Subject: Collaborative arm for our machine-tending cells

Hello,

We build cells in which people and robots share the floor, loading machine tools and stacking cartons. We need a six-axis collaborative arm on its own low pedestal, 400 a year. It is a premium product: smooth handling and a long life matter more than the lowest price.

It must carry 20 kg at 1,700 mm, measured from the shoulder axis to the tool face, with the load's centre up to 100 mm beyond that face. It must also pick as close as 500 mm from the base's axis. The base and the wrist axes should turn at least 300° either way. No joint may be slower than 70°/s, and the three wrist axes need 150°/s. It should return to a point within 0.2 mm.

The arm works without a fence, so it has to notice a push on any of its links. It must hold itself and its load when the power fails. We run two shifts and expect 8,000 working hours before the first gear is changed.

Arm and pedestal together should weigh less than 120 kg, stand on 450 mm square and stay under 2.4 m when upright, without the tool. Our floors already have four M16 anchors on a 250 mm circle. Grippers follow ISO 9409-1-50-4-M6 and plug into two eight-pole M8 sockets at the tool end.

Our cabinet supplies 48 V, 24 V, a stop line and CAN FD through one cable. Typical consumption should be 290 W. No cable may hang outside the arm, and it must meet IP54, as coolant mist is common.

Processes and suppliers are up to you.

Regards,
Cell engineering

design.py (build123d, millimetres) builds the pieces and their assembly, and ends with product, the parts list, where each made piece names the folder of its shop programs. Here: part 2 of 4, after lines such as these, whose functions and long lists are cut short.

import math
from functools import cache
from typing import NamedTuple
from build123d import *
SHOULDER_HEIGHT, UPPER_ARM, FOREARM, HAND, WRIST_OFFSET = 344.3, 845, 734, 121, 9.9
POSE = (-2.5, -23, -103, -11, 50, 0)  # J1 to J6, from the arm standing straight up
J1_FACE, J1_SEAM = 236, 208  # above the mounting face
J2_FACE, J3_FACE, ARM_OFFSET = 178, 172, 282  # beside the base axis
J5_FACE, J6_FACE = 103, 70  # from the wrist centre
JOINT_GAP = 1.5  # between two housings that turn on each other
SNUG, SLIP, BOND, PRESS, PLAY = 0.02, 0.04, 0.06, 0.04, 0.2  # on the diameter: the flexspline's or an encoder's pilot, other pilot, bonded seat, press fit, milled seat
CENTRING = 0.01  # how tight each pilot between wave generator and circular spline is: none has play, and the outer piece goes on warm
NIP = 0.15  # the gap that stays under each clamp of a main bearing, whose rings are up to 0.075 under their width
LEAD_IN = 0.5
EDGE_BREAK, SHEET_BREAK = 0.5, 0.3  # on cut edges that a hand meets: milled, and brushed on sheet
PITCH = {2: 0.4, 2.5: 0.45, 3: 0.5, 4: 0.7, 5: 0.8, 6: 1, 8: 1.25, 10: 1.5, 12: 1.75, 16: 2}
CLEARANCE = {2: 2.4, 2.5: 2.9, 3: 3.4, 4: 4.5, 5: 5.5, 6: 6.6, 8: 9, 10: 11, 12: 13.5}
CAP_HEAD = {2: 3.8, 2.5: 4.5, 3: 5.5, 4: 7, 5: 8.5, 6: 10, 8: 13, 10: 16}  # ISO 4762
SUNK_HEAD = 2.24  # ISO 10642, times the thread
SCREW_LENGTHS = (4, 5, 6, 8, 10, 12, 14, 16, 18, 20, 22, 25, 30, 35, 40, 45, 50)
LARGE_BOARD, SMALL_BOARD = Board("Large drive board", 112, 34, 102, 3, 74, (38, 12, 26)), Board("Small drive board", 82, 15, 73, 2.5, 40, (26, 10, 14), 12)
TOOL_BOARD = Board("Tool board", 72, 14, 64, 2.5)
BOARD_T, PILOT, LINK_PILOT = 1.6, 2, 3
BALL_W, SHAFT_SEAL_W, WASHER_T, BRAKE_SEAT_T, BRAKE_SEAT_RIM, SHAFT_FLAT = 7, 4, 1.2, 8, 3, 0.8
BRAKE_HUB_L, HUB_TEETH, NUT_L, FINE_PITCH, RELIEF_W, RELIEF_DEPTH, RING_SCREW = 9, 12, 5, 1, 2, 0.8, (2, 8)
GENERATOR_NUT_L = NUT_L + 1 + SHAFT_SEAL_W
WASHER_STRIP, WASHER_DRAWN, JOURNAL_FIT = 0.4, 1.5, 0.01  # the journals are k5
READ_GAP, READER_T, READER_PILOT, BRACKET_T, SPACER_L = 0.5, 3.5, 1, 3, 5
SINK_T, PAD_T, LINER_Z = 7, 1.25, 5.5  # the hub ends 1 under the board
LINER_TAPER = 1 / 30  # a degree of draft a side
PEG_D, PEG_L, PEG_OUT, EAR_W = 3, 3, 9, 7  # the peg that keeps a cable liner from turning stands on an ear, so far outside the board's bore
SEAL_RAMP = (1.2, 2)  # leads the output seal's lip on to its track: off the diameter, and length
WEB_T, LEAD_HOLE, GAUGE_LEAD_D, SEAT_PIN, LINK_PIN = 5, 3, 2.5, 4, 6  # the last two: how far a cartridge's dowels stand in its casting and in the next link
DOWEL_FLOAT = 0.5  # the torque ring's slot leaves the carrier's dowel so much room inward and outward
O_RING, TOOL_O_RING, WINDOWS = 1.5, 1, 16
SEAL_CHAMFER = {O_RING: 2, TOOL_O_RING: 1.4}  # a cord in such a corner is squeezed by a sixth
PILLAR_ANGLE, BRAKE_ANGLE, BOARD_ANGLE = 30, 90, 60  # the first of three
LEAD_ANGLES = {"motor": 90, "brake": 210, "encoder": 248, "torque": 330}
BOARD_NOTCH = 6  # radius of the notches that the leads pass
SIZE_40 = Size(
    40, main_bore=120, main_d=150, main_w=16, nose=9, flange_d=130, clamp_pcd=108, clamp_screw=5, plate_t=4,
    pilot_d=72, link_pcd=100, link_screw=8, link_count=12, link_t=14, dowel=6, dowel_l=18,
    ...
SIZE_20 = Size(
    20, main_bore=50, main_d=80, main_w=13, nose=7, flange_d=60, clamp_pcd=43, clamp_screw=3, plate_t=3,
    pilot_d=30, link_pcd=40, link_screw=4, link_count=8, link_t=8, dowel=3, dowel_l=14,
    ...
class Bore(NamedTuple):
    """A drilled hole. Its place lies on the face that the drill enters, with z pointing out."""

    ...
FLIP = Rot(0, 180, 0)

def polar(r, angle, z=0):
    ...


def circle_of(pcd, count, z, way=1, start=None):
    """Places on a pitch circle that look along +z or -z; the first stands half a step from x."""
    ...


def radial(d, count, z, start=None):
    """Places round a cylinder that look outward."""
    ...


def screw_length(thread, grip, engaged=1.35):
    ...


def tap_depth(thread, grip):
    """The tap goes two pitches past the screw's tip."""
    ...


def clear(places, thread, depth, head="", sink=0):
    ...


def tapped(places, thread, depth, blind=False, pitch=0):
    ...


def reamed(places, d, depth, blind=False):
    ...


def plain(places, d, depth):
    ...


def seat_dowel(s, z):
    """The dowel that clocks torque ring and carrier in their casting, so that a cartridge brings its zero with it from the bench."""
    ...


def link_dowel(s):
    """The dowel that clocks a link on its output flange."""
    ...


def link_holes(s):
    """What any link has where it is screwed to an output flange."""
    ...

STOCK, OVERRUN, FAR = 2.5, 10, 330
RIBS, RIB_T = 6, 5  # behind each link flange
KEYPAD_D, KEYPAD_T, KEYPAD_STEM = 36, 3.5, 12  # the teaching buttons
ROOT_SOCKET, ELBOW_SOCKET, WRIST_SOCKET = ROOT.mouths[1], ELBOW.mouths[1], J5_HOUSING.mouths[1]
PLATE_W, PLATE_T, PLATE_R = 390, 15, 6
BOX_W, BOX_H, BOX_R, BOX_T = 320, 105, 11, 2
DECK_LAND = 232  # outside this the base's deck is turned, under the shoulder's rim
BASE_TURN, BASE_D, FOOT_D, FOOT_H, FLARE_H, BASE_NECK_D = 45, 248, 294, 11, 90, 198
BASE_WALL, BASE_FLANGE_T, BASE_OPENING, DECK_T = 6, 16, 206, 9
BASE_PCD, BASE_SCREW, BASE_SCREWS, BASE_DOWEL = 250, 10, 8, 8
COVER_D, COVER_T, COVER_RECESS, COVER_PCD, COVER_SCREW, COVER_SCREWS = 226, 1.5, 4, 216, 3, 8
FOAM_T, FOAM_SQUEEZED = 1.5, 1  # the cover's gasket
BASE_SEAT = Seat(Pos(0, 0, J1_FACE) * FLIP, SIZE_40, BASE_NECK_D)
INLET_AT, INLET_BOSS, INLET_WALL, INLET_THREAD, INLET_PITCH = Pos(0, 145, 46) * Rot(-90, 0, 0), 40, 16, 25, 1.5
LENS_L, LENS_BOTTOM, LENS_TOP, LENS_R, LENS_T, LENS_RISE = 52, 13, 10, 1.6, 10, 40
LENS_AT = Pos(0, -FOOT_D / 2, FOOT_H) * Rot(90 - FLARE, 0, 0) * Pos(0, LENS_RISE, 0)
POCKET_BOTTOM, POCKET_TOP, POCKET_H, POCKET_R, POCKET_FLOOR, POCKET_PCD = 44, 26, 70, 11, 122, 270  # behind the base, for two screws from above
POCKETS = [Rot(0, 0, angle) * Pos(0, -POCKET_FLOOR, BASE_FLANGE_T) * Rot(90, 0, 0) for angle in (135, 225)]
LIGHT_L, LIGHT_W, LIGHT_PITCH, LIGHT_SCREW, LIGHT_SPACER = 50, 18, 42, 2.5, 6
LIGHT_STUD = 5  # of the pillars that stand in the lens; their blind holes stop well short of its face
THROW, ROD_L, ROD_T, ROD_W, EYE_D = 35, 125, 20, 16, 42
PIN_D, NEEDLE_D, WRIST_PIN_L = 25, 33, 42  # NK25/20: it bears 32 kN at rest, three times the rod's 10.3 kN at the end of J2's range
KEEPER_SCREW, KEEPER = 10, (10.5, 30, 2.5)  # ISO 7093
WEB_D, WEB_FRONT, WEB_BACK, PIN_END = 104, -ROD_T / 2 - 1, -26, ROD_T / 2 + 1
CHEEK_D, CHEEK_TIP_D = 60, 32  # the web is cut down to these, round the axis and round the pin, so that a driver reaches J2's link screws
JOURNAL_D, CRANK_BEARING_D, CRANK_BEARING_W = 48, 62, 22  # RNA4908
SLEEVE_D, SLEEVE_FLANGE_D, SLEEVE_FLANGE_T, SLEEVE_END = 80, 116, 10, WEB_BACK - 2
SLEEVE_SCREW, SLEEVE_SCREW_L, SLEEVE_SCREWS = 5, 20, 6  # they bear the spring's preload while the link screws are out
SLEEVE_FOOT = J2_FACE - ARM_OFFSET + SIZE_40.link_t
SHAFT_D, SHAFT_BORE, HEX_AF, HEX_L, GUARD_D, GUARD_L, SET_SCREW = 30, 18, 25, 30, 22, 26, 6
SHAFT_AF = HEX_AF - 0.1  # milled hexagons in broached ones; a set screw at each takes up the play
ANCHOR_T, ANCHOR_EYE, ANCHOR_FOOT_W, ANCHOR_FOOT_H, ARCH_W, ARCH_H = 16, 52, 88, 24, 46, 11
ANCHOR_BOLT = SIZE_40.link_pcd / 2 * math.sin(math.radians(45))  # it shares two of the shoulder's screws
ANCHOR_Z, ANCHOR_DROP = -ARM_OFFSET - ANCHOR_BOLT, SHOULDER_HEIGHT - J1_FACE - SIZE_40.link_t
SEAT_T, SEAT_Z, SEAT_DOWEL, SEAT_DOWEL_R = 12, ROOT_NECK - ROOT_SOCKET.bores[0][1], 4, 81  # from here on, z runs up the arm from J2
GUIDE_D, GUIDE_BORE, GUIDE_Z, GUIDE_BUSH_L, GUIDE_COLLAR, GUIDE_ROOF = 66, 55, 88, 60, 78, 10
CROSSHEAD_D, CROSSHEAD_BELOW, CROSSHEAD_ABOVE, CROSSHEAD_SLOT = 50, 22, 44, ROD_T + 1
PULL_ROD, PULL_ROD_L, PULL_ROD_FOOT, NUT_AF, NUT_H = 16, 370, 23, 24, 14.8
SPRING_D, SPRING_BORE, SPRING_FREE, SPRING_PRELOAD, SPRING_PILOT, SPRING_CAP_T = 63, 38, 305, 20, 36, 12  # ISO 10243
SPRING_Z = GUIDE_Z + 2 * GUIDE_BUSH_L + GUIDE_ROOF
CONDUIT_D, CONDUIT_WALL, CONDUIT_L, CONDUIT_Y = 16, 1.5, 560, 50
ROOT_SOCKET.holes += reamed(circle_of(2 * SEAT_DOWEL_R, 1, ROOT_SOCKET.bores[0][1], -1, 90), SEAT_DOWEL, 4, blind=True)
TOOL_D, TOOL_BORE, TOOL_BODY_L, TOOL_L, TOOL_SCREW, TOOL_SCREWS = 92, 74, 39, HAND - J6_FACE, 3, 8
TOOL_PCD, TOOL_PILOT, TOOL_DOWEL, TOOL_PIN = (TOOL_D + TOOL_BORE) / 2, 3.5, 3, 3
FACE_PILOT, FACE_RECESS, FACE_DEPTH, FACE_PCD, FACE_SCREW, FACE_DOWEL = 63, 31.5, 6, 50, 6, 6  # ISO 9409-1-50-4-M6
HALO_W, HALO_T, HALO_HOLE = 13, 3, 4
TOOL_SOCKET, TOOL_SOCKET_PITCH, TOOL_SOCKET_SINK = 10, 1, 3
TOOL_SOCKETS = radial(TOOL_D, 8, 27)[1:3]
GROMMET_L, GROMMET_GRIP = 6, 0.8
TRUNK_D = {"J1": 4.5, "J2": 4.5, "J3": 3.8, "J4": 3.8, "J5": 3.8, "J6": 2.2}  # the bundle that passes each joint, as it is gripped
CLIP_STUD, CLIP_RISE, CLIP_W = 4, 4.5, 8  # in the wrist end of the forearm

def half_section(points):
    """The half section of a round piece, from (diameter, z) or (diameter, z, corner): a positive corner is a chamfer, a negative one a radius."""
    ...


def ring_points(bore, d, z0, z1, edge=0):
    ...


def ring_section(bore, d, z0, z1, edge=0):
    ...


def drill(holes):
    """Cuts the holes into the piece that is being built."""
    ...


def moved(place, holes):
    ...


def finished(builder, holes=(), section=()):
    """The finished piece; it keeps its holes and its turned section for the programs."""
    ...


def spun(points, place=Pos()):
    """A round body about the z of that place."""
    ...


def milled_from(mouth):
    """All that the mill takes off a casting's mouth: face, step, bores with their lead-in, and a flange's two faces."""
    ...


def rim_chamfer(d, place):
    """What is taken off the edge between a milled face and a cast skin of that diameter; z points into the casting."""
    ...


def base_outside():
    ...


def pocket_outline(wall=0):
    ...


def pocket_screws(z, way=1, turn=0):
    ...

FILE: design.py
@cache
def base_room():
    wall, under = BASE_D - 2 * BASE_WALL, J1_SEAM - JOINT_GAP - DECK_T
    seat = [(d, J1_FACE - max(z, -OVERRUN), *corner) for d, z, *corner in BASE_SEAT.metal[4::-1]]
    with BuildPart() as room:
        revolve(half_section([(0, -OVERRUN), (BASE_OPENING, -OVERRUN), (BASE_OPENING, BASE_FLANGE_T, -2), (FOOT_D - 2 * BASE_WALL - 3.5, BASE_FLANGE_T, -3),
                              (wall, FLARE_H), (wall, under, -6), (BASE_NECK_D + 14, under + 5, -4), *seat, (0, J1_FACE + OVERRUN)]))
        add(spun([(0, 0), (INLET_BOSS + 8, 0), (INLET_BOSS, -INLET_WALL), (0, -INLET_WALL)], INLET_AT), mode=Mode.SUBTRACT)
        for place in POCKETS:
            extrude(place * Pos(0, 0, -BASE_WALL) * pocket_outline(BASE_WALL), FOOT_D / 2 - POCKET_FLOOR + BASE_WALL, mode=Mode.SUBTRACT)
        with BuildSketch(*[Plane(Rot(0, 0, 45 + 90 * k) * Rot(90, 0, 0)) for k in range(4)]):  # ribs
            Polygon((BASE_OPENING / 2 + 4, BASE_FLANGE_T - 1), (FOOT_D / 2, BASE_FLANGE_T - 1), (BASE_D / 2, FLARE_H + 60), align=None)
        extrude(amount=RIB_T / 2, both=True, mode=Mode.SUBTRACT)
    return room.part


def lens_outline(play=0.0):
    with BuildSketch() as outline:
        low, high, half = (LENS_BOTTOM - play) / 2, (LENS_TOP - play) / 2, (LENS_L - play) / 2
        Polygon((-low, -half), (low, -half), (high, half), (-high, half), align=None)
        fillet(outline.vertices(), LENS_R)
    return outline.sketch


def make_base():
    holes = moved(BASE_SEAT.place, BASE_SEAT.holes) + tapped(circle_of(BASE_PCD, BASE_SCREWS, 0, -1), BASE_SCREW, BASE_FLANGE_T)
    holes += reamed(circle_of(BASE_PCD, 2, 0, -1, 0), BASE_DOWEL, 12, blind=True) + clear(pocket_screws(0, -1), BASE_SCREW, BASE_FLANGE_T)
    holes += tapped(circle_of(COVER_PCD, COVER_SCREWS, COVER_RECESS, -1, 0), COVER_SCREW, tap_depth(COVER_SCREW, COVER_T), blind=True)
    holes += tapped([INLET_AT], INLET_THREAD, INLET_WALL + 3, pitch=INLET_PITCH)
    with BuildPart() as base:
        add(base_outside())
        add(base_room(), mode=Mode.SUBTRACT)
        add(milled_from(BASE_SEAT), mode=Mode.SUBTRACT)
        revolve(ring_section(DECK_LAND, FAR, J1_SEAM - JOINT_GAP, J1_FACE), mode=Mode.SUBTRACT)
        revolve(half_section([(0, -2 * OVERRUN), (FAR, -2 * OVERRUN), (FAR, 0), (COVER_D + 1, 0, LEAD_IN), (COVER_D + 1, COVER_RECESS), (0, COVER_RECESS)]), mode=Mode.SUBTRACT)
        add(spun([(0, 0), (INLET_BOSS + 2, 0), (INLET_BOSS + 2, 2 * STOCK), (0, 2 * STOCK)], INLET_AT), mode=Mode.SUBTRACT)
        add(rim_chamfer(INLET_BOSS, INLET_AT * FLIP), mode=Mode.SUBTRACT)
        extrude(LENS_AT * lens_outline(), LENS_T, both=True, mode=Mode.SUBTRACT)
        for place in POCKETS:
            extrude(place * pocket_outline(), FOOT_D - POCKET_FLOOR, mode=Mode.SUBTRACT)
            chamfer([e for e in base.edges(Select.NEW) if Plane(place).to_local_coords(e @ 0.5).Z > EDGE_BREAK], EDGE_BREAK)
        drill(holes)
    return finished(base, holes)


def make_base_cover():
    with BuildPart() as cover:
        with BuildSketch():
            Circle(COVER_D / 2)
            with PolarLocations(COVER_PCD / 2, COVER_SCREWS):
                Circle(CLEARANCE[COVER_SCREW] / 2, mode=Mode.SUBTRACT)
        extrude(amount=COVER_T)
    return cover.part


def make_base_gasket():
    with BuildPart() as gasket:
        with BuildSketch():
            Circle(COVER_D / 2)
            Circle(BASE_OPENING / 2, mode=Mode.SUBTRACT)
            with PolarLocations(COVER_PCD / 2, COVER_SCREWS):
                Circle(CLEARANCE[COVER_SCREW] / 2, mode=Mode.SUBTRACT)
        extrude(amount=FOAM_T)
    return gasket.part


def light_screws(z, way):
    return circle_of(LIGHT_PITCH, 2, z, way)


def make_status_lens():
    holes = tapped(light_screws(0, -1), LIGHT_SCREW, math.ceil(LIGHT_STUD + 2 * PITCH[LIGHT_SCREW]), blind=True)
    with BuildPart() as lens:
        extrude(lens_outline(PLAY), LENS_T)
        drill(holes)
    return finished(lens, holes)


def make_light_board():
    with BuildPart() as board:
        with BuildSketch():
            RectangleRounded(LIGHT_W, LIGHT_L, 2)
            with Locations(light_screws(0, 1)):
                Circle((LIGHT_SCREW + 0.2) / 2, mode=Mode.SUBTRACT)
        extrude(amount=BOARD_T)
    return board.part


def make_base_connector():
    """M23 receptacle for the controller's cable."""
    with BuildPart() as connector:
        revolve(half_section([(0, -12), (INLET_THREAD, -12, 1), (INLET_THREAD, 0), (23, 0), (23, 24, 1), (19, 24), (19, 10), (0, 10)]))
        with BuildSketch():
            RegularPolygon(15, 6, major_radius=False)
        extrude(amount=5)
        with BuildSketch(Plane.XY.offset(10)), PolarLocations(6, 8):
            Circle(0.9)
        extrude(amount=9)
    return connector.part


# ================================================================ Gravity compensator
def make_crank_anchor():
    foot, eye = ANCHOR_FOOT_H - ANCHOR_DROP, ANCHOR_EYE / 2
    holes = clear([Pos(x, foot, ANCHOR_T / 2) * Rot(-90, 0, 0) for x in (-ANCHOR_BOLT, ANCHOR_BOLT)], SIZE_40.link_screw, ANCHOR_FOOT_H)
    holes += tapped(radial(ANCHOR_EYE, 1, ANCHOR_T / 2, 90), SET_SCREW, eye - HEX_AF / 2 + 0.5)
    with BuildPart() as anchor:
        with BuildSketch():
            Circle(eye)
            Rectangle(ANCHOR_EYE, ANCHOR_DROP, align=(Align.CENTER, Align.MAX))
            with Locations((0, -ANCHOR_DROP)):
                Rectangle(ANCHOR_FOOT_W, ANCHOR_FOOT_H, align=(Align.CENTER, Align.MIN))
                RectangleRounded(ARCH_W, 2 * ARCH_H, 6.5, mode=Mode.SUBTRACT)
            with Locations((eye, foot + 6.5), (-eye, foot + 6.5)):  # reliefs beside the screw heads
                Circle(6.5, mode=Mode.SUBTRACT)
            RegularPolygon(HEX_AF / 2, 6, major_radius=False, mode=Mode.SUBTRACT)
        extrude(amount=ANCHOR_T)
        drill(holes)
    return finished(anchor, holes)


def crank_shaft_hexagons():
    return [(ANCHOR_Z - ANCHOR_T / 2 - 2, ANCHOR_Z + ANCHOR_T / 2), (WEB_FRONT - HEX_L, WEB_FRONT)]


def make_crank_shaft():
    """Passes through J2 and carries the cables; its nose leads them past the connecting rod."""
    start, end = crank_shaft_hexagons()[0][0], WEB_FRONT + GUARD_L
    section = [(SHAFT_BORE, start, 1), (SHAFT_D, start, 2), (SHAFT_D, WEB_FRONT, 3), (GUARD_D, WEB_FRONT), (GUARD_D, end, LEAD_IN), (SHAFT_BORE, end, 1)]
    with BuildPart() as shaft:
        revolve(half_section(section))
        for low, high in crank_shaft_hexagons():
            with BuildSketch(Plane.XY.offset(low)):
                Circle(SHAFT_D)
                RegularPolygon(SHAFT_AF / 2, 6, major_radius=False, mode=Mode.SUBTRACT)
            extrude(amount=high - low, mode=Mode.SUBTRACT)
    return finished(shaft, section=section)


def crank_set_screw(d):
    return radial(d, 1, (WEB_FRONT + WEB_BACK) / 2, -90)


def cheek_outline(more=0):
    hub, tip = CHEEK_D / 2 + more, CHEEK_TIP_D / 2 + more
    flank = polar(1, math.degrees(math.asin((hub - tip) / THROW)))
    low, high = flank * hub, flank * tip + Vector(0, THROW)
    with BuildSketch() as outline:
        with BuildLine():
            Line(low, high)
            ThreePointArc(high, (0, THROW + tip), (-high.X, high.Y))
            Line((-high.X, high.Y), (-low.X, low.Y))
            ThreePointArc((-low.X, low.Y), (0, -hub), low)
        make_face()
    return outline.sketch


def make_crank():
    """Journal, web and pin are one piece; the needles run on its hardened and ground faces."""
    start, pocket = SLEEVE_FOOT - LINK_PILOT, WEB_FRONT - HEX_L
    holes = tapped([Pos(0, THROW, PIN_END)], KEEPER_SCREW, tap_depth(KEEPER_SCREW, KEEPER[2]), blind=True)
    holes += tapped(crank_set_screw(CHEEK_D), SET_SCREW, (CHEEK_D - HEX_AF) / 2 + 0.5)
    section = [(SHAFT_D + 1, start, 1), (JOURNAL_D, start, 1), (JOURNAL_D, WEB_BACK, -1.5), (WEB_D, WEB_BACK), (WEB_D, WEB_FRONT),
               (HEX_AF - 0.4, WEB_FRONT), (HEX_AF - 0.4, pocket), (SHAFT_D + 1, pocket)]
    with BuildPart() as crank:
        revolve(half_section(section))
        extrude(cheek_outline(), FAR, both=True, mode=Mode.INTERSECT)
        with BuildSketch(Plane.XY.offset(WEB_FRONT)), Locations((0, THROW)):
            Circle(PIN_D / 2)
        extrude(amount=PIN_END - WEB_FRONT)
        chamfer(crank.edges().sort_by(Axis.Z)[-1], LEAD_IN)
        with BuildSketch(Plane.XY.offset(pocket)):
            RegularPolygon(HEX_AF / 2, 6, major_radius=False)
        extrude(amount=HEX_L, mode=Mode.SUBTRACT)
        drill(holes)
    return finished(crank, holes, section)


def make_crank_sleeve():
    """Carries the crank's two bearings inside the root. It lies under J2's link screws, and has screws of its own between them."""
    s, start, top = SIZE_40, SLEEVE_FOOT - LINK_PILOT, SLEEVE_FOOT + SLEEVE_FLANGE_T
    seat, shoulder = CRANK_BEARING_D - PRESS, CRANK_BEARING_D - 5
    holes = clear(circle_of(s.link_pcd, s.link_count, SLEEVE_FOOT, -1), s.link_screw, SLEEVE_FLANGE_T)
    holes += clear(circle_of(s.link_pcd, SLEEVE_SCREWS, SLEEVE_FOOT, -1, 0), SLEEVE_SCREW, SLEEVE_FLANGE_T)
    section = [(seat, start, LEAD_IN), (s.pilot_d - SLIP, start, LEAD_IN), (s.pilot_d - SLIP, SLEEVE_FOOT), (SLEEVE_FLANGE_D, SLEEVE_FOOT, LEAD_IN),
               (SLEEVE_FLANGE_D, top, LEAD_IN), (SLEEVE_D, top, -2), (SLEEVE_D, SLEEVE_END, 1), (seat, SLEEVE_END, LEAD_IN),
               (seat, SLEEVE_END - CRANK_BEARING_W), (shoulder, SLEEVE_END - CRANK_BEARING_W), (shoulder, start + CRANK_BEARING_W), (seat, start + CRANK_BEARING_W)]
    with BuildPart() as sleeve:
        revolve(half_section(section))
        drill(holes)
    return finished(sleeve, holes, section)


def make_connecting_rod():
    with BuildPart() as rod:
        with BuildSketch() as outline:
            Rectangle(ROD_W, ROD_L, align=(Align.CENTER, Align.MAX))
            with Locations((0, 0), (0, -ROD_L)):
                Circle(EYE_D / 2)
            fillet([v for v in outline.vertices() if abs(abs(v.X) - ROD_W / 2) < 0.01], 20)
            with Locations((0, 0), (0, -ROD_L)):
                Circle((NEEDLE_D - SNUG) / 2, mode=Mode.SUBTRACT)  # N6
        extrude(amount=ROD_T)
    return rod.part


def make_wrist_pin():
    section = [(0, 0), (PIN_D, 0, 1), (PIN_D, WRIST_PIN_L, 1), (0, WRIST_PIN_L)]
    with BuildPart() as pin:
        revolve(half_section(section))
    return finished(pin, section=section)


def wrist_pin_screw(z):
    return [Pos(0, CROSSHEAD_SLOT / 2 + 6, -z) * FLIP]


def make_crosshead():
    d = CROSSHEAD_D - BOND
    holes = reamed(radial(d, 1, 0, 90), PIN_D - PRESS, d) + tapped([Pos(0, 0, CROSSHEAD_ABOVE)], PULL_ROD, CROSSHEAD_ABOVE - CROSSHEAD_BELOW)
    holes += tapped(wrist_pin_screw(CROSSHEAD_BELOW), SET_SCREW, CROSSHEAD_BELOW - PIN_D / 2 + 0.5)
    section = [(0, -CROSSHEAD_BELOW), (d, -CROSSHEAD_BELOW, 1), (d, CROSSHEAD_ABOVE, 1), (0, CROSSHEAD_ABOVE)]
    with BuildPart() as crosshead:
        revolve(half_section(section))
        Box(2 * d, CROSSHEAD_SLOT, 2 * CROSSHEAD_BELOW, mode=Mode.SUBTRACT)
        drill(holes)
    return finished(crosshead, holes, section)


def make_seat_plate():
    holes = reamed([Pos(0, CONDUIT_Y, SEAT_T)], CONDUIT_D + BOND, SEAT_T) + plain([Pos(0, SEAT_DOWEL_R, SEAT_T)], SEAT_DOWEL + PLAY, SEAT_T)
    section = ring_points(GUIDE_D, ROOT_SOCKET.bore - PLAY, 0, SEAT_T, LEAD_IN)
    with BuildPart() as plate:
        revolve(half_section(section))
        drill(holes)
    return finished(plate, holes, section)


def make_crosshead_guide():
    """The spring holds its collar on the seat plate. It is bonded there with play, so that the plate doesn't close the bushes' bore."""
    collar, roof, d = SEAT_Z + SEAT_T, SPRING_Z - GUIDE_ROOF, GUIDE_D - BOND
    section = [(GUIDE_BORE, GUIDE_Z, 1), (GUIDE_D - 1, GUIDE_Z, 1), (GUIDE_D - 1, SEAT_Z - 2), (d, SEAT_Z), (d, collar), (GUIDE_COLLAR, collar, LEAD_IN),
               (GUIDE_COLLAR, collar + 8, LEAD_IN), (GUIDE_D, collar + 8, -2), (GUIDE_D, SPRING_Z, 1), (SPRING_PILOT, SPRING_Z), (SPRING_PILOT, SPRING_Z + 25, 2),
               (PULL_ROD + 4, SPRING_Z + 25), (PULL_ROD + 4, roof), (GUIDE_BORE, roof)]
    with BuildPart() as guide:
        revolve(half_section(section))
    return finished(guide, section=section)


def make_spring_cap():
    """Its long stem keeps the spring from buckling."""
    stem = 110
    section = [(PULL_ROD + 0.5, -stem), (SPRING_PILOT, -stem, 3), (SPRING_PILOT, 0), (GUIDE_D, 0, LEAD_IN), (GUIDE_D, SPRING_CAP_T, 3), (PULL_ROD + 0.5, SPRING_CAP_T)]
    with BuildPart() as cap:
        revolve(half_section(section))
    return finished(cap, section=section)


def make_sleeve(bore, d, length, edge=0):
    """A plain ring or tube: conduit, bush, bearing ring, coil spring."""
    section = ring_points(bore, d, 0, length, edge)
    with BuildPart() as sleeve:
        revolve(half_section(section))
    return finished(sleeve, section=section)


def make_cable_conduit():
    return make_sleeve(CONDUIT_D - 2 * CONDUIT_WALL, CONDUIT_D, CONDUIT_L)


# ================================================================ Tool flange
def tool_screws(z):
    return circle_of(TOOL_PCD, TOOL_SCREWS, z, 1, 0)


def tool_dowel(way):
    """Clocks the tool plate, and with it the tool's pin hole, to the zero of J6."""
    return circle_of(TOOL_PCD, 1, TOOL_BODY_L, way, 270 - 180 / TOOL_SCREWS)


def halo_windows():
    return radial(TOOL_D - 2 * HALO_T, 4, SIZE_20.link_t + 2.5, 15)


TOOL_GRIP = TOOL_L - FACE_DEPTH - TOOL_BODY_L - TOOL_SCREW - 0.5


def make_flange_body():
    s, step, wall = SIZE_20, TOOL_D - 2 * HALO_T, (TOOL_D - TOOL_BORE) / 2
    holes = link_holes(s) + tapped(tool_screws(TOOL_BODY_L), TOOL_SCREW, tap_depth(TOOL_SCREW, TOOL_GRIP), blind=True)
    holes += tapped(board_screws(TOOL_BOARD, s.link_t), TOOL_BOARD.screw, 5, blind=True) + reamed(tool_dowel(1), TOOL_DOWEL, 5, blind=True)
    holes += plain(halo_windows(), HALO_HOLE, wall - HALO_T + 0.5)
    holes += [hole._replace(counterbore=(14, TOOL_SOCKET_SINK)) for hole in tapped(TOOL_SOCKETS, TOOL_SOCKET, wall + 0.5, pitch=TOOL_SOCKET_PITCH)]
    section = [(s.pilot_d, 0, LEAD_IN), (step, 0, LEAD_IN), (step, HALO_W), (TOOL_D, HALO_W, LEAD_IN), (TOOL_D, TOOL_BODY_L, LEAD_IN),
               (TOOL_BORE, TOOL_BODY_L, SEAL_CHAMFER[TOOL_O_RING]), (TOOL_BORE, s.link_t), (s.pilot_d, s.link_t, LEAD_IN)]
    with BuildPart() as body:
        revolve(half_section(section))
        drill(holes)
    return finished(body, holes, section)


def make_light_ring():
    return make_sleeve(TOOL_D - 2 * HALO_T + PLAY, TOOL_D, HALO_W, LEAD_IN)


def make_tool_plate():
    rim = TOOL_L - FACE_DEPTH
    holes = clear(tool_screws(rim), TOOL_SCREW, rim - TOOL_BODY_L, "cap") + tapped(circle_of(FACE_PCD, 4, TOOL_L), FACE_SCREW, 9, blind=True)
    holes += reamed(circle_of(FACE_PCD, 1, TOOL_L, 1, 90), FACE_DOWEL, 8, blind=True) + reamed(tool_dowel(-1), TOOL_DOWEL, 3.5, blind=True)
    section = [(0, TOOL_BODY_L - TOOL_PILOT), (TOOL_BORE - SLIP, TOOL_BODY_L - TOOL_PILOT, LEAD_IN), (TOOL_BORE - SLIP, TOOL_BODY_L), (TOOL_D, TOOL_BODY_L, LEAD_IN),
               (TOOL_D, rim, LEAD_IN), (FACE_PILOT, rim), (FACE_PILOT, TOOL_L, LEAD_IN), (FACE_RECESS, TOOL_L, LEAD_IN), (FACE_RECESS, rim), (0, rim)]
    with BuildPart() as plate:
        revolve(half_section(section))
        drill(holes)
    return finished(plate, holes, section)


def make_tool_socket():
    """M8 panel socket, eight poles, on an M10 x 1 body."""
    with BuildPart() as socket:
        revolve(half_section([(0, -7), (TOOL_SOCKET, -7, 0.5), (TOOL_SOCKET, 0), (13, 0), (13, 3, 0.5), (8, 3), (8, -3), (5.5, -3), (5.5, 2), (0, 2)]))
    return socket.part


def make_keypad():
    with BuildPart() as pad:
        revolve(half_section([(0, -KEYPAD_T - 4), (KEYPAD_STEM, -KEYPAD_T - 4, 0.5), (KEYPAD_STEM, -KEYPAD_T), (KEYPAD_D, -KEYPAD_T), (KEYPAD_D, 0, -1), (0, 0)]))
        with BuildSketch():
            Circle(4.5)
            with PolarLocations(11.5, 4):
                Circle(4)
        extrude(amount=1.2)
    return pad.part


# ================================================================ Joint cartridges: made pieces
def ring_screws(s, z, way=-1):
    """The screws that hold a cartridge in its casting."""
    return circle_of(s.ring_pcd, s.ring_count, z, way)


def closing_screws(s, z, way=-1):
    """The screws between them that hold it together."""
    return circle_of(s.ring_pcd, 4, z, way, 0)

def closing_screw(s):
    """Its length and the depth of its counterbore: it ends just inside the carrier's flange."""
    room = s.z_seat - 0.5 - JOINT_GAP
    length = max(n for n in SCREW_LENGTHS if n <= room - s.small_screw - 0.5)
    return length, room - length


def boss_screws(s, z):
    return circle_of(s.boss_pcd, s.boss_count, z)


def clamp_screws(s, z):
    """They hold the clamp plate's rim, and so carry the joint's tilting moment."""
    return circle_of(s.clamp_pcd, s.link_count, z, 1, 0)


def spline_screws(s, z):
    return circle_of(s.spline_pcd, s.spline_count, z)


def pillars(s, z):
    return circle_of(s.pillar_pcd, 3, z, 1, PILLAR_ANGLE)


def brake_screws(s, z):
    return circle_of(s.brake_pcd, 3, z, 1, BRAKE_ANGLE)


def reader_screws(s, z):
    return circle_of(s.reader_d - 6, 2, z, 1, 0)


def board_screws(board, z):
    return circle_of(board.pcd, 3, z, 1, BOARD_ANGLE)


def liner_peg(board):
    return [Pos(0, -board.bore / 2 - PEG_OUT, SINK_T)]


def boss_screw_length(s):
    return screw_length(s.boss_screw, s.boss_t, engaged=2.1)


def make_output_flange(s):
    """The flexspline is screwed straight to its boss. The seal's track, the main bearing's seat, the flexspline's spigot and the cable tube's seat are turned in one chucking.
    The track is hard anodised to 450 HV and polished to Ra 0.3."""
    back, pilot, spigot, end, seat = s.z_flange_back, s.pilot_d - SLIP, s.boss_bore - SNUG, s.z_cup + s.boss_t - 0.3, s.tube_d - PRESS
    journal = s.main_bore + JOURNAL_FIT
    holes = tapped(circle_of(s.link_pcd, s.link_count, 0, -1), s.link_screw, tap_depth(s.link_screw, s.link_t), blind=True)
    holes += reamed(link_dowel(s), s.dowel, LINK_PIN, blind=True)
    holes += tapped(boss_screws(s, s.z_cup), s.boss_screw, math.ceil(boss_screw_length(s) - s.boss_t + 2 * PITCH[s.boss_screw]), blind=True)
    holes += tapped(clamp_screws(s, back), s.clamp_screw, tap_depth(s.clamp_screw, s.z_cup - back), blind=True)
    section = [(s.tube_bore, -LINK_PILOT, LEAD_IN), (pilot, -LINK_PILOT, LEAD_IN), (pilot, 0), (s.flange_d - SEAL_RAMP[0], 0), (s.flange_d, SEAL_RAMP[1]), (s.flange_d, s.nose),
               (journal, s.nose), (journal, back, LEAD_IN), (s.boss_d, back), (s.boss_d, s.z_cup, 0.3), (spigot, s.z_cup), (spigot, end, 0.3),
               (s.tube_d + PLAY, end, 0.3), (s.tube_d + PLAY, back - 1), (seat, back - 2), (seat, 0), (s.tube_bore, 0)]
    with BuildPart() as flange:
        revolve(half_section(section))
        drill(holes)
    return finished(flange, holes, section)


def make_clamp_plate(s):
    """A ring round the output flange's boss. It stands clear of the flange, so that its screws press its rim on the main bearing's inner ring."""
    front, spigot, bore = s.z_flange_back + NIP, s.main_bore - PLAY, s.boss_d + 2 * PLAY
    holes = clear(clamp_screws(s, s.z_cup), s.clamp_screw, s.z_cup - front, "sunk")
    section = [(bore, front, 0.3), (spigot, front, 0.3), (spigot, s.z_main_end), (s.flange_d, s.z_main_end), (s.flange_d, s.z_cup, LEAD_IN), (bore, s.z_cup)]
    with BuildPart() as plate:
        revolve(half_section(section))
        drill(holes)
    return finished(plate, holes, section)


def o_ring_groove(s):
    """Root diameter, middle and width: the cord is squeezed by a fifth."""
    return s.ring_d + BOND - 1.6 * O_RING, s.z_torque - 5, 2


def make_clamp_ring(s):
    """Goes over the main bearing's outer ring at 80 C. It ends short of the torque ring, so that the screws clamp the bearing between the two."""
    root, middle, width = o_ring_groove(s)
    end = s.z_torque - NIP
    length = end - JOINT_GAP
    holes = clear(ring_screws(s, JOINT_GAP), s.ring_screw, length, "cap") + clear(closing_screws(s, JOINT_GAP), s.small_screw, length, "cap", closing_screw(s)[1])
    section = [(s.seal_d, JOINT_GAP, LEAD_IN), (s.ring_d, JOINT_GAP, LEAD_IN), (s.ring_d, end, LEAD_IN), (s.main_seat, end, LEAD_IN), (s.main_seat, s.nose),
               (s.seal_d - 2, s.nose), (s.seal_d - 2, s.nose - 1.5), (s.seal_d, s.nose - 1.5)]
    with BuildPart() as ring:
        revolve(half_section(section))
        revolve(ring_section(root, s.ring_d + 2, middle - width / 2, middle + width / 2), mode=Mode.SUBTRACT)
        drill(holes)
    return finished(ring, holes, section)


def window_z(s):
    return (s.z_carrier + PILOT + s.z_spline - s.torque_rim) / 2


def dowel_slot(s):
    """The pilot alone centres the torque ring on the carrier; the dowel stands in a radial slot, and only clocks it."""
    middle = seat_dowel(s, 0)[0].position
    with BuildSketch(Plane.XY.offset(s.z_torque)) as slot:
        SlotCenterPoint(middle, middle + middle.normalized() * DOWEL_FLOAT, s.dowel + SLIP)
    return slot.sketch


def make_torque_ring(s):
    """Holds the circular spline by the webs between its windows, where the gauges sit; its flange clamps the main bearing."""
    pilot, recess, rim, thick = s.bell_bore + CENTRING, s.main_d - CENTRING, s.z_spline - s.torque_rim, s.z_carrier - s.z_torque
    holes = clear(ring_screws(s, s.z_torque), s.ring_screw, thick) + clear(closing_screws(s, s.z_torque), s.small_screw, thick)
    holes += tapped(spline_screws(s, s.z_spline), s.spline_screw, s.torque_rim) + plain(radial(s.torque_d, WINDOWS, window_z(s)), s.window, s.torque_wall + 1)
    section = [(recess, s.z_torque, 0.3), (s.ring_d, s.z_torque, 0.3), (s.ring_d, s.z_carrier, 0.3), (pilot, s.z_carrier), (pilot, s.z_carrier + PILOT, LEAD_IN),
               (s.torque_d, s.z_carrier + PILOT), (s.torque_d, s.z_spline), (s.spline_pilot - CENTRING, s.z_spline, 0.3), (s.spline_pilot - CENTRING, rim), (s.spline_d, rim, -1),
               (s.spline_d, s.z_main_end, LEAD_IN), (recess, s.z_main_end)]
    with BuildPart() as ring:
        revolve(half_section(section))
        extrude(dowel_slot(s), thick, mode=Mode.SUBTRACT)
        drill(holes)
    return finished(ring, holes, section)


def motor_lead_z(s):
    return (s.z_stack_end + s.z_motor_end) / 2


def gauge_lead_at(s, way):
    return circle_of(2 * s.gauge_lead_r, 1, s.z_web, way, LEAD_ANGLES["torque"])


def make_carrier(s):
    """A bell over the gear, a web with the shaft's seal and the seat in which the front bearing floats, and the stator's seat."""
    web_end, seat = s.z_web + WEB_T, s.stator_d + BOND
    holes = clear(ring_screws(s, s.z_carrier), s.ring_screw, s.carrier_flange) + tapped(closing_screws(s, s.z_carrier), s.small_screw, s.carrier_flange)
    holes += tapped(pillars(s, s.z_carrier_end), s.small_screw, tap_depth(s.small_screw, BRAKE_SEAT_RIM), blind=True)
    holes += plain(radial(s.motor_d, 1, motor_lead_z(s), LEAD_ANGLES["motor"]), s.end_turn + 1, (s.motor_d - s.stator_d) / 2 + 0.5)
    holes += plain(gauge_lead_at(s, -1), LEAD_HOLE, WEB_T) + reamed(seat_dowel(s, s.z_carrier), s.dowel, s.carrier_flange)
    section = [(s.bell_bore, s.z_carrier, LEAD_IN), (s.ring_d, s.z_carrier, 0.3), (s.ring_d, s.z_seat, 1), (s.bell_d, s.z_seat), (s.bell_d, web_end, 1),
               (s.motor_d, web_end), (s.motor_d, s.z_carrier_end, 0.3), (seat, s.z_carrier_end, 0.3), (seat, s.z_stack), (s.stator_d - 2, s.z_stack),
               (s.stator_d - 2, s.z_motor), (s.ball_d, s.z_motor, LEAD_IN), (s.ball_d, s.z_washer), (s.shaft_seal_d, s.z_washer, 0.3),
               (s.shaft_seal_d, s.z_seal), (s.shaft_d + 2, s.z_seal), (s.shaft_d + 2, s.z_web), (s.bell_bore, s.z_web)]
    with BuildPart() as carrier:
        revolve(half_section(section))
        drill(holes)
    return finished(carrier, holes, section)


def shaft_flats(s):
    """From and to, along z, of the flats that drive the wave generator and the brake's hub."""
    return [(s.z_spline - NUT_L, s.z_gear_end), (s.z_brake - 0.5, s.z_shaft_end)]


def shaft_threads(s):
    """The motor shaft's fine threads, by their nuts: diameter, from, to."""
    return {"Generator": (s.end_thread, s.z_spline - NUT_L, s.z_spline), "Rotor": (s.nut_thread, s.z_stack_end, s.z_motor_end), "Shaft": (s.end_thread, s.z_hub_end, s.z_ring)}


def nut_threads(s):
    return {"Generator": (s.end_thread, s.z_spline - GENERATOR_NUT_L + SHAFT_SEAL_W, s.z_spline), "Rotor": (s.nut_thread, s.z_stack_end, s.z_motor_end - 1),
            "Shaft": (s.end_thread, s.z_hub_end, s.z_hub_end + NUT_L)}


def shaft_journals(s):
    return [(s.z_gear_end, s.z_front_bearing + BALL_W), (s.z_rear_bearing, shaft_flats(s)[1][0])]


def cam_seat(s):
    """Diameter, from and to of the wave generator's seat, which is ground in one holding with the journals."""
    return s.hub_d + CENTRING, s.z_spline + RELIEF_W, s.z_gear_end


def make_motor_shaft(s):
    cam, cam_start, cam_end = cam_seat(s)
    hub, seat, journal, end = s.hub_d - SNUG, s.rotor_bore - BOND, s.shaft_d + JOURNAL_FIT, s.end_d - SNUG
    relief, end_relief, nose = s.nut_thread - 2 * RELIEF_DEPTH, s.end_thread - 2 * RELIEF_DEPTH, s.z_spline - NUT_L
    (_, front), (_, rear) = shaft_journals(s)
    section = [(s.shaft_bore, nose, 0.3), (s.end_thread, nose, 0.7), (s.end_thread, s.z_spline), (end_relief, s.z_spline), (end_relief, s.z_spline + RELIEF_W),
               (cam, cam_start, 0.3), (cam, cam_end), (journal, s.z_gear_end, 0.3), (journal, front), (s.inner_shoulder, front),
               (s.inner_shoulder, s.z_stack - 3), (s.rotor_bore + 4, s.z_stack - 3), (s.rotor_bore + 4, s.z_stack), (seat, s.z_stack),
               (seat, s.z_stack_end - RELIEF_W), (relief, s.z_stack_end - RELIEF_W), (relief, s.z_stack_end), (s.nut_thread, s.z_stack_end), (s.nut_thread, s.z_motor_end, 0.75),
               (s.inner_shoulder, s.z_motor_end), (s.inner_shoulder, s.z_rear_bearing), (journal, s.z_rear_bearing), (journal, rear, LEAD_IN), (hub, rear),
               (hub, s.z_hub_end - RELIEF_W), (end_relief, s.z_hub_end - RELIEF_W), (end_relief, s.z_hub_end), (s.end_thread, s.z_hub_end), (s.end_thread, s.z_ring, 0.7),
               (end, s.z_ring), (end, s.z_shaft_end, 0.3), (s.shaft_bore, s.z_shaft_end, 0.3)]
    with BuildPart() as shaft:
        revolve(half_section(section))
        for low, high in shaft_flats(s):
            with Locations((s.hub_d / 2 - SHAFT_FLAT, 0, low)):
                Box(2, s.hub_d, high - low, align=(Align.MIN, Align.CENTER, Align.MIN), mode=Mode.SUBTRACT)
    return finished(shaft, section=section)


def ring_nut(section, z, pin):
    """A round nut with two holes at z for a pin spanner."""
    holes = [Bore(place, pin, pin - 0.5, blind=True) for place in radial(max(p[0] for p in section), 2, z)]
    with BuildPart() as nut:
        revolve(half_section(section))
        drill(holes)
    return finished(nut, holes, section)


def make_rotor_nut(s):
    (bore, start, end), d = nut_threads(s)["Rotor"], s.nut_thread + 9
    return ring_nut([(bore, start), (d, start, 0.3), (d, end, 0.3), (bore, end)], (start + end) / 2, 2.5)


def make_shaft_nut(s):
    """Clamps the brake's hub and the rear bearing's inner ring against the shaft's shoulder."""
    (bore, start, end), d = nut_threads(s)["Shaft"], s.inner_shoulder
    return ring_nut([(bore, start), (d, start, 0.3), (d, end, 0.3), (bore, end)], (start + end) / 2, 2)


def make_generator_nut(s):
    """Clamps the wave generator, and carries the lip seal that keeps the gear's grease out of the hollow shaft."""
    (bore, floor, end), d, start = nut_threads(s)["Generator"], s.end_thread + 9, s.z_spline - GENERATOR_NUT_L
    return ring_nut([(s.tube_seal_d, start, LEAD_IN), (d, start, 0.3), (d, end, 0.3), (bore, end), (bore, floor), (s.tube_seal_d, floor)], (floor + end) / 2, 2.5)


def make_brake_seat(s):
    """Closes the motor and carries the brake, whose plate clamps the rear bearing's outer ring against the shoulder here: that bearing takes the gear's thrust both ways."""
    rim, pilot = s.z_carrier_end + BRAKE_SEAT_RIM, s.stator_d + BOND + CENTRING
    holes = clear(pillars(s, rim), s.small_screw, BRAKE_SEAT_RIM) + tapped(brake_screws(s, s.z_brake), s.small_screw, s.z_brake - s.z_motor_end)
    section = [(s.outer_shoulder, s.z_motor_end), (pilot, s.z_motor_end, LEAD_IN), (pilot, s.z_carrier_end), (s.motor_d, s.z_carrier_end), (s.motor_d, rim),
               (s.brake_d, rim), (s.brake_d, s.z_brake, 0.3), (s.ball_d, s.z_brake, 0.3), (s.ball_d, s.z_rear_bearing), (s.outer_shoulder, s.z_rear_bearing)]
    with BuildPart() as seat:
        revolve(half_section(section))
        drill(holes)
    return finished(seat, holes, section)


def make_cable_tube(s):
    """Turns with the output, shields the cables from the motor shaft and brings the output's angle back to the encoder. It is ground from end to end."""
    return make_sleeve(s.tube_bore, s.tube_d, s.z_tube_end, LEAD_IN)


def make_reader_bracket(s):
    """Centres the encoder head on the cable tube's bearing and carries the drive board, whose heat goes through its hub and the pillars to the carrier."""
    pilot, seat, floor, d = s.thin_d + 4 - SNUG, s.thin_d - JOURNAL_FIT, s.z_tube_end - s.z_bracket, max(s.motor_d, s.board.pcd + 5)
    holes = tapped(board_screws(s.board, BRACKET_T), s.board.screw, BRACKET_T) + clear(pillars(s, BRACKET_T), s.small_screw, BRACKET_T)
    holes += clear(reader_screws(s, SINK_T), 2, SINK_T, "cap", SINK_T - BRACKET_T) if s.board is LARGE_BOARD else clear(reader_screws(s, BRACKET_T), 2, BRACKET_T)
    holes += [Bore(place, PEG_D + 0.1, PEG_L + 0.3, blind=True) for place in liner_peg(s.board)]
    section = [(seat, -READER_PILOT, 0.3), (pilot, -READER_PILOT, 0.3), (pilot, 0), (d, 0, 0.3), (d, BRACKET_T, 0.3), (s.board.sink_d, BRACKET_T), (s.board.sink_d, SINK_T, 0.3),
               (s.board.bore, SINK_T, 0.3), (s.board.bore, LINER_Z), (s.thin_d - 2, LINER_Z), (s.thin_d - 2, floor), (seat, floor)]
    with BuildPart() as bracket:
        revolve(half_section(section))
        drill(holes)
    return finished(bracket, holes, section)


def liner_bore(board):
    """Its half section from end to end; it has the grommet's size in the middle of that one's seat."""
    middle = LINER_Z + board.grip_rise + GROMMET_L / 2
    return [(board.bore - 3 + (middle - z) * LINER_TAPER, z) for z in (LINER_Z, middle + GROMMET_L / 2)]


def make_cable_liner(board):
    """Carries the grommet that grips the bus. Its flange is shut in between hub and board, and the peg under its ear stands in the hub, so that it can't turn."""
    d, top, bore = board.bore - 2 * PLAY, BRACKET_T + SPACER_L, liner_bore(board)
    end = bore[-1][1]
    with BuildPart() as liner:
        revolve(half_section([*bore[::-1], (d - 0.1, LINER_Z), (d, SINK_T), (d + 2, SINK_T), (d + 2, top), (d, top), (d - (end - top) * LINER_TAPER, end)]))
        with BuildSketch(Plane.XY.offset(SINK_T)):
            SlotCenterPoint((0, -board.bore / 2), (0, -board.bore / 2 - PEG_OUT), EAR_W)
            Circle(d / 2, mode=Mode.SUBTRACT)
        extrude(amount=top - SINK_T)
        with Locations(liner_peg(board)):
            Cylinder(PEG_D / 2, PEG_L, align=(Align.CENTER, Align.CENTER, Align.MAX))
        chamfer(liner.edges().sort_by(Axis.Z)[0], LEAD_IN)
    return liner.part


def make_round_board(board):
    with BuildPart() as laminate:
        with BuildSketch():
            Circle(board.d / 2)
            Circle(board.bore / 2, mode=Mode.SUBTRACT)
            with Locations(board_screws(board, 0)):
                Circle((board.screw + 0.2) / 2, mode=Mode.SUBTRACT)
            if board is SMALL_BOARD:
                with Locations([polar(board.d / 2 + 1, angle) for angle in LEAD_ANGLES.values()]):
                    Circle(BOARD_NOTCH, mode=Mode.SUBTRACT)
        extrude(amount=BOARD_T)
    return laminate.part


# ================================================================ Joint cartridges: bought pieces
def bearing_ring(bore, d, width, outer):
    """One ring of a rolling bearing; the rolling elements are drawn with the outer ring, as a ridge that runs in the inner ring's groove"""
    pitch, mid, size = (bore + d) / 2, width / 2, min((d - bore) / 6, width / 4, width / 2 - 1.3)
    with BuildPart() as ring:
        if outer:
            revolve(half_section([(pitch + 2, 0), (d, 0, 0.3), (d, width, 0.3), (pitch + 2, width), (pitch + 2, mid + size + 1), (pitch - 2 * size, mid), (pitch + 2, mid - size - 1)]))
        else:
            revolve(half_section([(bore, 0, 0.3), (pitch - 2, 0), (pitch - 2, mid - size + 0.97), (pitch - 2 * size - 0.06, mid), (pitch - 2, mid + size - 0.97), (pitch - 2, width), (bore, width, 0.3)]))
    return ring.part


def make_main_bearing(s, outer):
    return bearing_ring(s.main_bore, s.main_d, s.main_w, outer)


def make_ball_bearing(s, outer):
    return bearing_ring(s.shaft_d, s.ball_d, BALL_W, outer)


def make_tube_bearing(s, outer):
    return bearing_ring(s.tube_d, s.thin_d, s.thin_w, outer)


def lip_seal(shaft, d, width):
    """As sold its case is 0.2 over size and its lip 1 under; it is drawn as fitted"""
    with BuildPart() as seal:
        revolve(half_section([(shaft + 2, 0), (d, 0, 0.3), (d, width, 0.3), (d - 2.4, width), (d - 2.4, 1.2), (shaft + 3.4, 1.2), (shaft + 1.8, width), (shaft, width), (shaft, width - 0.8)]))
    return seal.part


def make_output_seal(s):
    return lip_seal(s.flange_d, s.seal_d, s.nose - 3)


def make_shaft_seal(s):
    return lip_seal(s.shaft_d, s.shaft_seal_d, SHAFT_SEAL_W)


def make_tube_seal(s):
    return lip_seal(s.tube_d, s.tube_seal_d, SHAFT_SEAL_W)


def cord_ring(bore, cord):
    with BuildPart() as ring:
        Torus((bore + cord) / 2, cord / 2)
    return ring.part


def make_o_ring(s):
    return cord_ring(o_ring_groove(s)[0], O_RING)


def in_corner(cord):
    """How far a squeezed cord's middle lies from spigot and shoulder."""
    return 0.41 * cord


def make_corner_ring(spigot_d, cord=O_RING):
    return cord_ring(spigot_d + 2 * in_corner(cord) - cord, cord)


def make_flexspline(s):
    teeth, inside = s.cup_d + 1.5, s.cup_d - 1
    with BuildPart() as cup:
        revolve(half_section([(s.boss_bore, s.z_cup, 0.3), (s.boss_d, s.z_cup), (s.boss_d, s.z_cup + 1), (s.cup_d, s.z_cup + 1, -2), (s.cup_d, s.z_spline), (teeth, s.z_spline),
                              (teeth, s.z_gear_end), (inside, s.z_gear_end), (inside, s.z_cup + 1.5, -1.5), (s.boss_d, s.z_cup + 1.5), (s.boss_d, s.z_cup + s.boss_t),
                              (s.boss_bore, s.z_cup + s.boss_t)]))
        drill(clear(boss_screws(s, s.z_cup + s.boss_t), s.boss_screw, s.boss_t))
    return cup.part


def make_circular_spline(s):
    teeth, pilot = s.cup_d + 1.7, s.spline_pilot
    with BuildPart() as spline:
        revolve(half_section([(teeth, s.z_spline - PILOT), (pilot, s.z_spline - PILOT, 0.3), (pilot, s.z_spline), (s.spline_d, s.z_spline), (s.spline_d, s.z_gear_end, 0.3), (teeth, s.z_gear_end)]))
        drill(clear(spline_screws(s, s.z_gear_end), s.spline_screw, s.spline_w, "cap"))
    return spline.part


def flatted_bore(s, z):
    """The bore of a hub that the motor shaft drives by its flat."""
    with BuildSketch(Plane.XY.offset(z)) as bore:
        Circle(s.hub_d / 2)
        with Locations((s.hub_d / 2 - SHAFT_FLAT + SNUG, 0)):
            Rectangle(2, s.hub_d, align=(Align.MIN, Align.CENTER), mode=Mode.SUBTRACT)
    return bore.sketch


def make_wave_generator(s):
    """The elliptical cam with its thin ball bearing, drawn round"""
    d, cam = s.cup_d - 1.2, round(0.75 * s.cup_d)
    with BuildPart() as generator:
        revolve(half_section([(0, s.z_spline), (cam, s.z_spline), (cam, s.z_spline + 1), (d, s.z_spline + 1, 0.5), (d, s.z_gear_end - 1, 0.5), (cam, s.z_gear_end - 1), (cam, s.z_gear_end), (0, s.z_gear_end)]))
        extrude(flatted_bore(s, s.z_spline), s.spline_w, mode=Mode.SUBTRACT)
    return generator.part


def make_strain_gauges(s):
    """A foil round the torque ring with a shear gauge on each of four webs, and the block in which its amplifiers are potted."""
    with BuildPart() as gauges:
        revolve(ring_section(s.torque_d + BOND, s.torque_d + 0.7, s.z_spline - 4, s.z_spline + 1))
        for k in range(4):
            revolve(Rot(0, 0, 90 * k - 2) * ring_section(s.torque_d + BOND, s.torque_d + 0.7, window_z(s) - 3, s.z_spline - 4), revolution_arc=4)
        block = ring_section(s.spline_d + 0.8, s.bell_bore - 0.8, s.z_spline + 0.1, s.z_spline + 4)
        revolve(Rot(0, 0, LEAD_ANGLES["torque"] - 10) * block, revolution_arc=20)
    return gauges.part


def make_stator(s):
    bore, turns = s.rotor_d + 1, s.stator_d - 4
    with BuildPart() as stator:
        revolve(ring_section(bore, s.stator_d, s.z_stack, s.z_stack_end, 0.2))
        revolve(ring_section(bore + 2, turns, s.z_stack - s.end_turn, s.z_stack_end + s.end_turn, -1.5))
    return stator.part


def make_rotor(s):
    return make_sleeve(s.rotor_bore, s.rotor_d, s.stack, LEAD_IN)


def make_wave_washer(s):
    """Three waves, drawn a little into the bearing and the seat that it presses on."""
    crest = WASHER_DRAWN - WASHER_STRIP
    with BuildPart() as washer:
        for start in range(0, 360, 120):
            lifts = {start + angle: crest * math.sin(math.radians(1.5 * angle)) ** 2 for angle in range(0, 121, 10)}
            loft([Rot(0, 0, angle) * ring_section(s.ball_d - 5, s.ball_d - 0.4, z, z + WASHER_STRIP) for angle, z in lifts.items()])
    return washer.part


def make_brake(s):
    """Friction plate, room for the disc, then armature, springs and coil."""
    bore, room, z = s.outer_shoulder, s.brake_pcd - 2 * s.small_screw, s.z_brake
    with BuildPart() as brake:
        revolve(half_section([(bore, z), (s.brake_d, z), (s.brake_d, s.z_brake_end, 0.3), (bore, s.z_brake_end), (bore, z + 5), (room, z + 5), (room, z + 2), (bore, z + 2)]))
        drill(clear(brake_screws(s, s.z_brake_end), s.small_screw, s.brake_l))
    return brake.part


def hub_teeth(s, z, play=0.0):
    with BuildSketch(Plane.XY.offset(z)) as outline:
        Circle((s.inner_shoulder + 2 * play) / 2)
        with PolarLocations(s.inner_shoulder / 2, HUB_TEETH):
            Rectangle(3 + 2 * play, 4 + play / 4)
    return outline.sketch


def make_brake_hub(s):
    with BuildPart() as hub:
        revolve(ring_section(0, s.inner_shoulder, s.z_brake, s.z_brake + 1))
        extrude(hub_teeth(s, s.z_brake + 1), BRAKE_HUB_L - 1)
        extrude(flatted_bore(s, s.z_brake), BRAKE_HUB_L, mode=Mode.SUBTRACT)
    return hub.part


def make_brake_disc(s):
    """It slides on the hub's teeth, so that the armature clamps it against the plate and both its faces brake."""
    z, thick = s.z_brake + 2.1, 2.8
    with BuildPart() as disc:
        revolve(ring_section(0, s.brake_pcd - 2 * s.small_screw - 2, z, z + thick))
        extrude(hub_teeth(s, z, PLAY), thick, mode=Mode.SUBTRACT)
    return disc.part


def encoder_set_screws(s, d):
    return radial(d, 3, (s.z_ring + s.z_shaft_end) / 2, 0)[:2]


def make_motor_encoder_ring(s):
    """Two set screws hold it; pulled off, it takes the output's ring with it and frees the brake."""
    with BuildPart() as ring:
        revolve(half_section([(s.end_d, s.z_ring, 0.3), (s.track_d, s.z_ring), (s.track_d, s.z_tracks), (s.hub_d - 1, s.z_tracks), (s.hub_d - 1, s.z_shaft_end), (s.end_d, s.z_shaft_end)]))
        drill(tapped(encoder_set_screws(s, s.track_d), RING_SCREW[0], (s.track_d - s.end_d) / 2))
    return ring.part


def make_output_encoder_ring(s):
    with BuildPart() as ring:
        revolve(ring_section(s.tube_d - SNUG, s.hub_d - 1.8, s.z_shaft_end + 0.5, s.z_tracks, 0.2))
    return ring.part


def make_encoder_head(s):
    front, floor = s.z_bracket - READER_T, s.z_bracket - READER_PILOT - 0.1
    with BuildPart() as head:
        revolve(half_section([(s.shaft_bore, front), (s.reader_d, front), (s.reader_d, s.z_bracket), (s.thin_d + 4, s.z_bracket), (s.thin_d + 4, floor), (s.shaft_bore, floor)]))
        drill(tapped(reader_screws(s, s.z_bracket), 2, READER_T))
    return head.part


def make_thermal_pad(board):
    with BuildPart() as pad:
        Box(*board.pad[:2], PAD_T)
    return pad.part


def make_cable_clip():
    with BuildPart() as clip:
        with Locations((0, 0, -2)):
            Cylinder(CLIP_STUD / 2, CLIP_W + 2, align=(Align.CENTER, Align.CENTER, Align.MIN))
        with BuildSketch(Plane.YZ), Locations((0, -CLIP_RISE)):
            Circle(TRUNK_D["J4"] / 2 + 1.8)
            Circle(TRUNK_D["J4"] / 2, mode=Mode.SUBTRACT)
        extrude(amount=CLIP_W / 2, both=True)
    return clip.part


def make_grommet(d, bore):
    return make_sleeve(bore, d + GROMMET_GRIP, GROMMET_L, 0.5)


def make_board_grommet(d, bore):
    """Its groove takes the edge of a board's bore."""
    with BuildPart() as ring:
        revolve(ring_section(bore, d + 2, 0, GROMMET_L, 0.8))
        revolve(ring_section(d + GROMMET_GRIP, d + 3, (GROMMET_L - BOARD_T) / 2, (GROMMET_L + BOARD_T) / 2), mode=Mode.SUBTRACT)
    return ring.part


# ================================================================ Standard parts
SOCKET_AF = {2: 1.5, 2.5: 2, 3: 2.5, 4: 3, 5: 4, 6: 5, 8: 6, 10: 8, 12: 10}
SMALL_SOCKET_AF = {2.5: 1.5, 3: 2, 4: 2.5, 5: 3, 6: 4, 10: 6}
PILLAR_AF = {2.5: 5, 3: 5.5, 4: 7}


def socket_screw(head, thread, length, top, af):
    with BuildPart() as screw:
        revolve(half_section([(0, -length), (thread, -length, thread / 10), *head, (0, top)]))
        with BuildSketch(Plane.XY.offset(top)):
            RegularPolygon(af / 2, 6, major_radius=False)
        extrude(amount=-0.4 * thread, mode=Mode.SUBTRACT)
    return screw.part


def make_cap_screw(thread, length):
    return socket_screw([(thread, 0), (CAP_HEAD[thread], 0), (CAP_HEAD[thread], thread, thread / 10)], thread, length, thread, SOCKET_AF[thread])


def make_sunk_screw(thread, length):
    return socket_screw([(thread, (1 - SUNK_HEAD) * thread / 2), (SUNK_HEAD * thread, 0)], thread, length, 0, SMALL_SOCKET_AF[thread])


def make_button_screw(thread, length):
    head = [(thread, 0), (1.9 * thread, 0), (1.9 * thread, 0.12 * thread), (1.3 * thread, 0.55 * thread, -0.4 * thread)]
    return socket_screw(head, thread, length, 0.55 * thread, SMALL_SOCKET_AF[thread])


def make_set_screw(thread, length):
    return socket_screw([(thread, 0)], thread, length, 0, thread / 2)


def make_dowel(d, length):
    with BuildPart() as dowel:
        revolve(half_section([(0, 0), (d, 0, min(d / 10, 1)), (d, length, min(d / 10, 1)), (0, length)]))
    return dowel.part


def make_diamond_pin(d, length, head):
    """A dowel whose head is relieved to two lands, on +y and -y, each a quarter of its diameter wide."""
    land, edge = d / 4, d / 10
    with BuildPart() as pin:
        revolve(half_section([(0, 0), (d - SNUG, 0, edge), (d - SNUG, head), (d, head), (d, length, edge), (0, length)]))
        with BuildSketch():
            Circle(d)
            Polygon((d / 3, 0), (land / 2, d / 2), (-land / 2, d / 2), (-d / 3, 0), (-land / 2, -d / 2), (land / 2, -d / 2), mode=Mode.SUBTRACT)
        extrude(amount=head, mode=Mode.SUBTRACT)
    return pin.part


def make_pull_rod():
    with BuildPart() as rod:
        revolve(half_section([(0, 0), (PULL_ROD, 0, 1), (PULL_ROD, -PULL_ROD_L, 1), (0, -PULL_ROD_L)]))
    return rod.part


def make_preload_nut():
    with BuildPart() as nut:
        with BuildSketch():
            RegularPolygon(NUT_AF / 2, 6, major_radius=False)
        extrude(amount=NUT_H)
        revolve(half_section([(PULL_ROD, 0), (NUT_AF + 5, 0, 2.4), (NUT_AF + 5, NUT_H, 2.4), (PULL_ROD, NUT_H)]), mode=Mode.INTERSECT)
    return nut.part


def pillar_threads(thread, length):
    """Lengths of a hexagon pillar's stud and of its tapped hole."""
    return {SPACER_L: (4, 4), LIGHT_SPACER: (LIGHT_STUD, 4)}.get(length, (screw_length(thread, BRAKE_SEAT_RIM), 10))


def make_pillar(thread, length, af=0):
    stud, hole = pillar_threads(thread, length)
    with BuildPart() as pillar:
        with BuildSketch():
            RegularPolygon((af or PILLAR_AF[thread]) / 2, 6, major_radius=False)
        extrude(amount=length)
        Cylinder(thread / 2, stud, align=(Align.CENTER, Align.CENTER, Align.MAX))
        with Locations((0, 0, length)):
            Cylinder(thread / 2, hole, align=(Align.CENTER, Align.CENTER, Align.MAX), mode=Mode.SUBTRACT)
    return pillar.part


# ================================================================ Where the links stand
MOUNT = Pos(0, 0, PLATE_T + BOX_H)
BASE_AT = MOUNT * Rot(0, 0, BASE_TURN)
LINK_1 = MOUNT * Pos(0, 0, SHOULDER_HEIGHT) * Rot(0, 0, POSE[0])
LINK_2 = LINK_1 * Rot(0, POSE[1], 0)
LINK_3 = LINK_2 * Pos(0, WRIST_OFFSET, UPPER_ARM) * Rot(0, POSE[2], 0)
LINK_4 = LINK_3 * Rot(0, 0, POSE[3])
LINK_5 = LINK_4 * Pos(0, 0, FOREARM) * Rot(0, POSE[4], 0)
LINK_6 = LINK_5 * Rot(0, 0, POSE[5])
ARM_AT = LINK_2 * Pos(0, ARM_OFFSET, 0)
CRANK_AT = LINK_1 * Pos(0, ARM_OFFSET, 0) * Rot(-90, 0, 180)
TOOL_AT = LINK_6 * Pos(0, 0, J6_FACE)
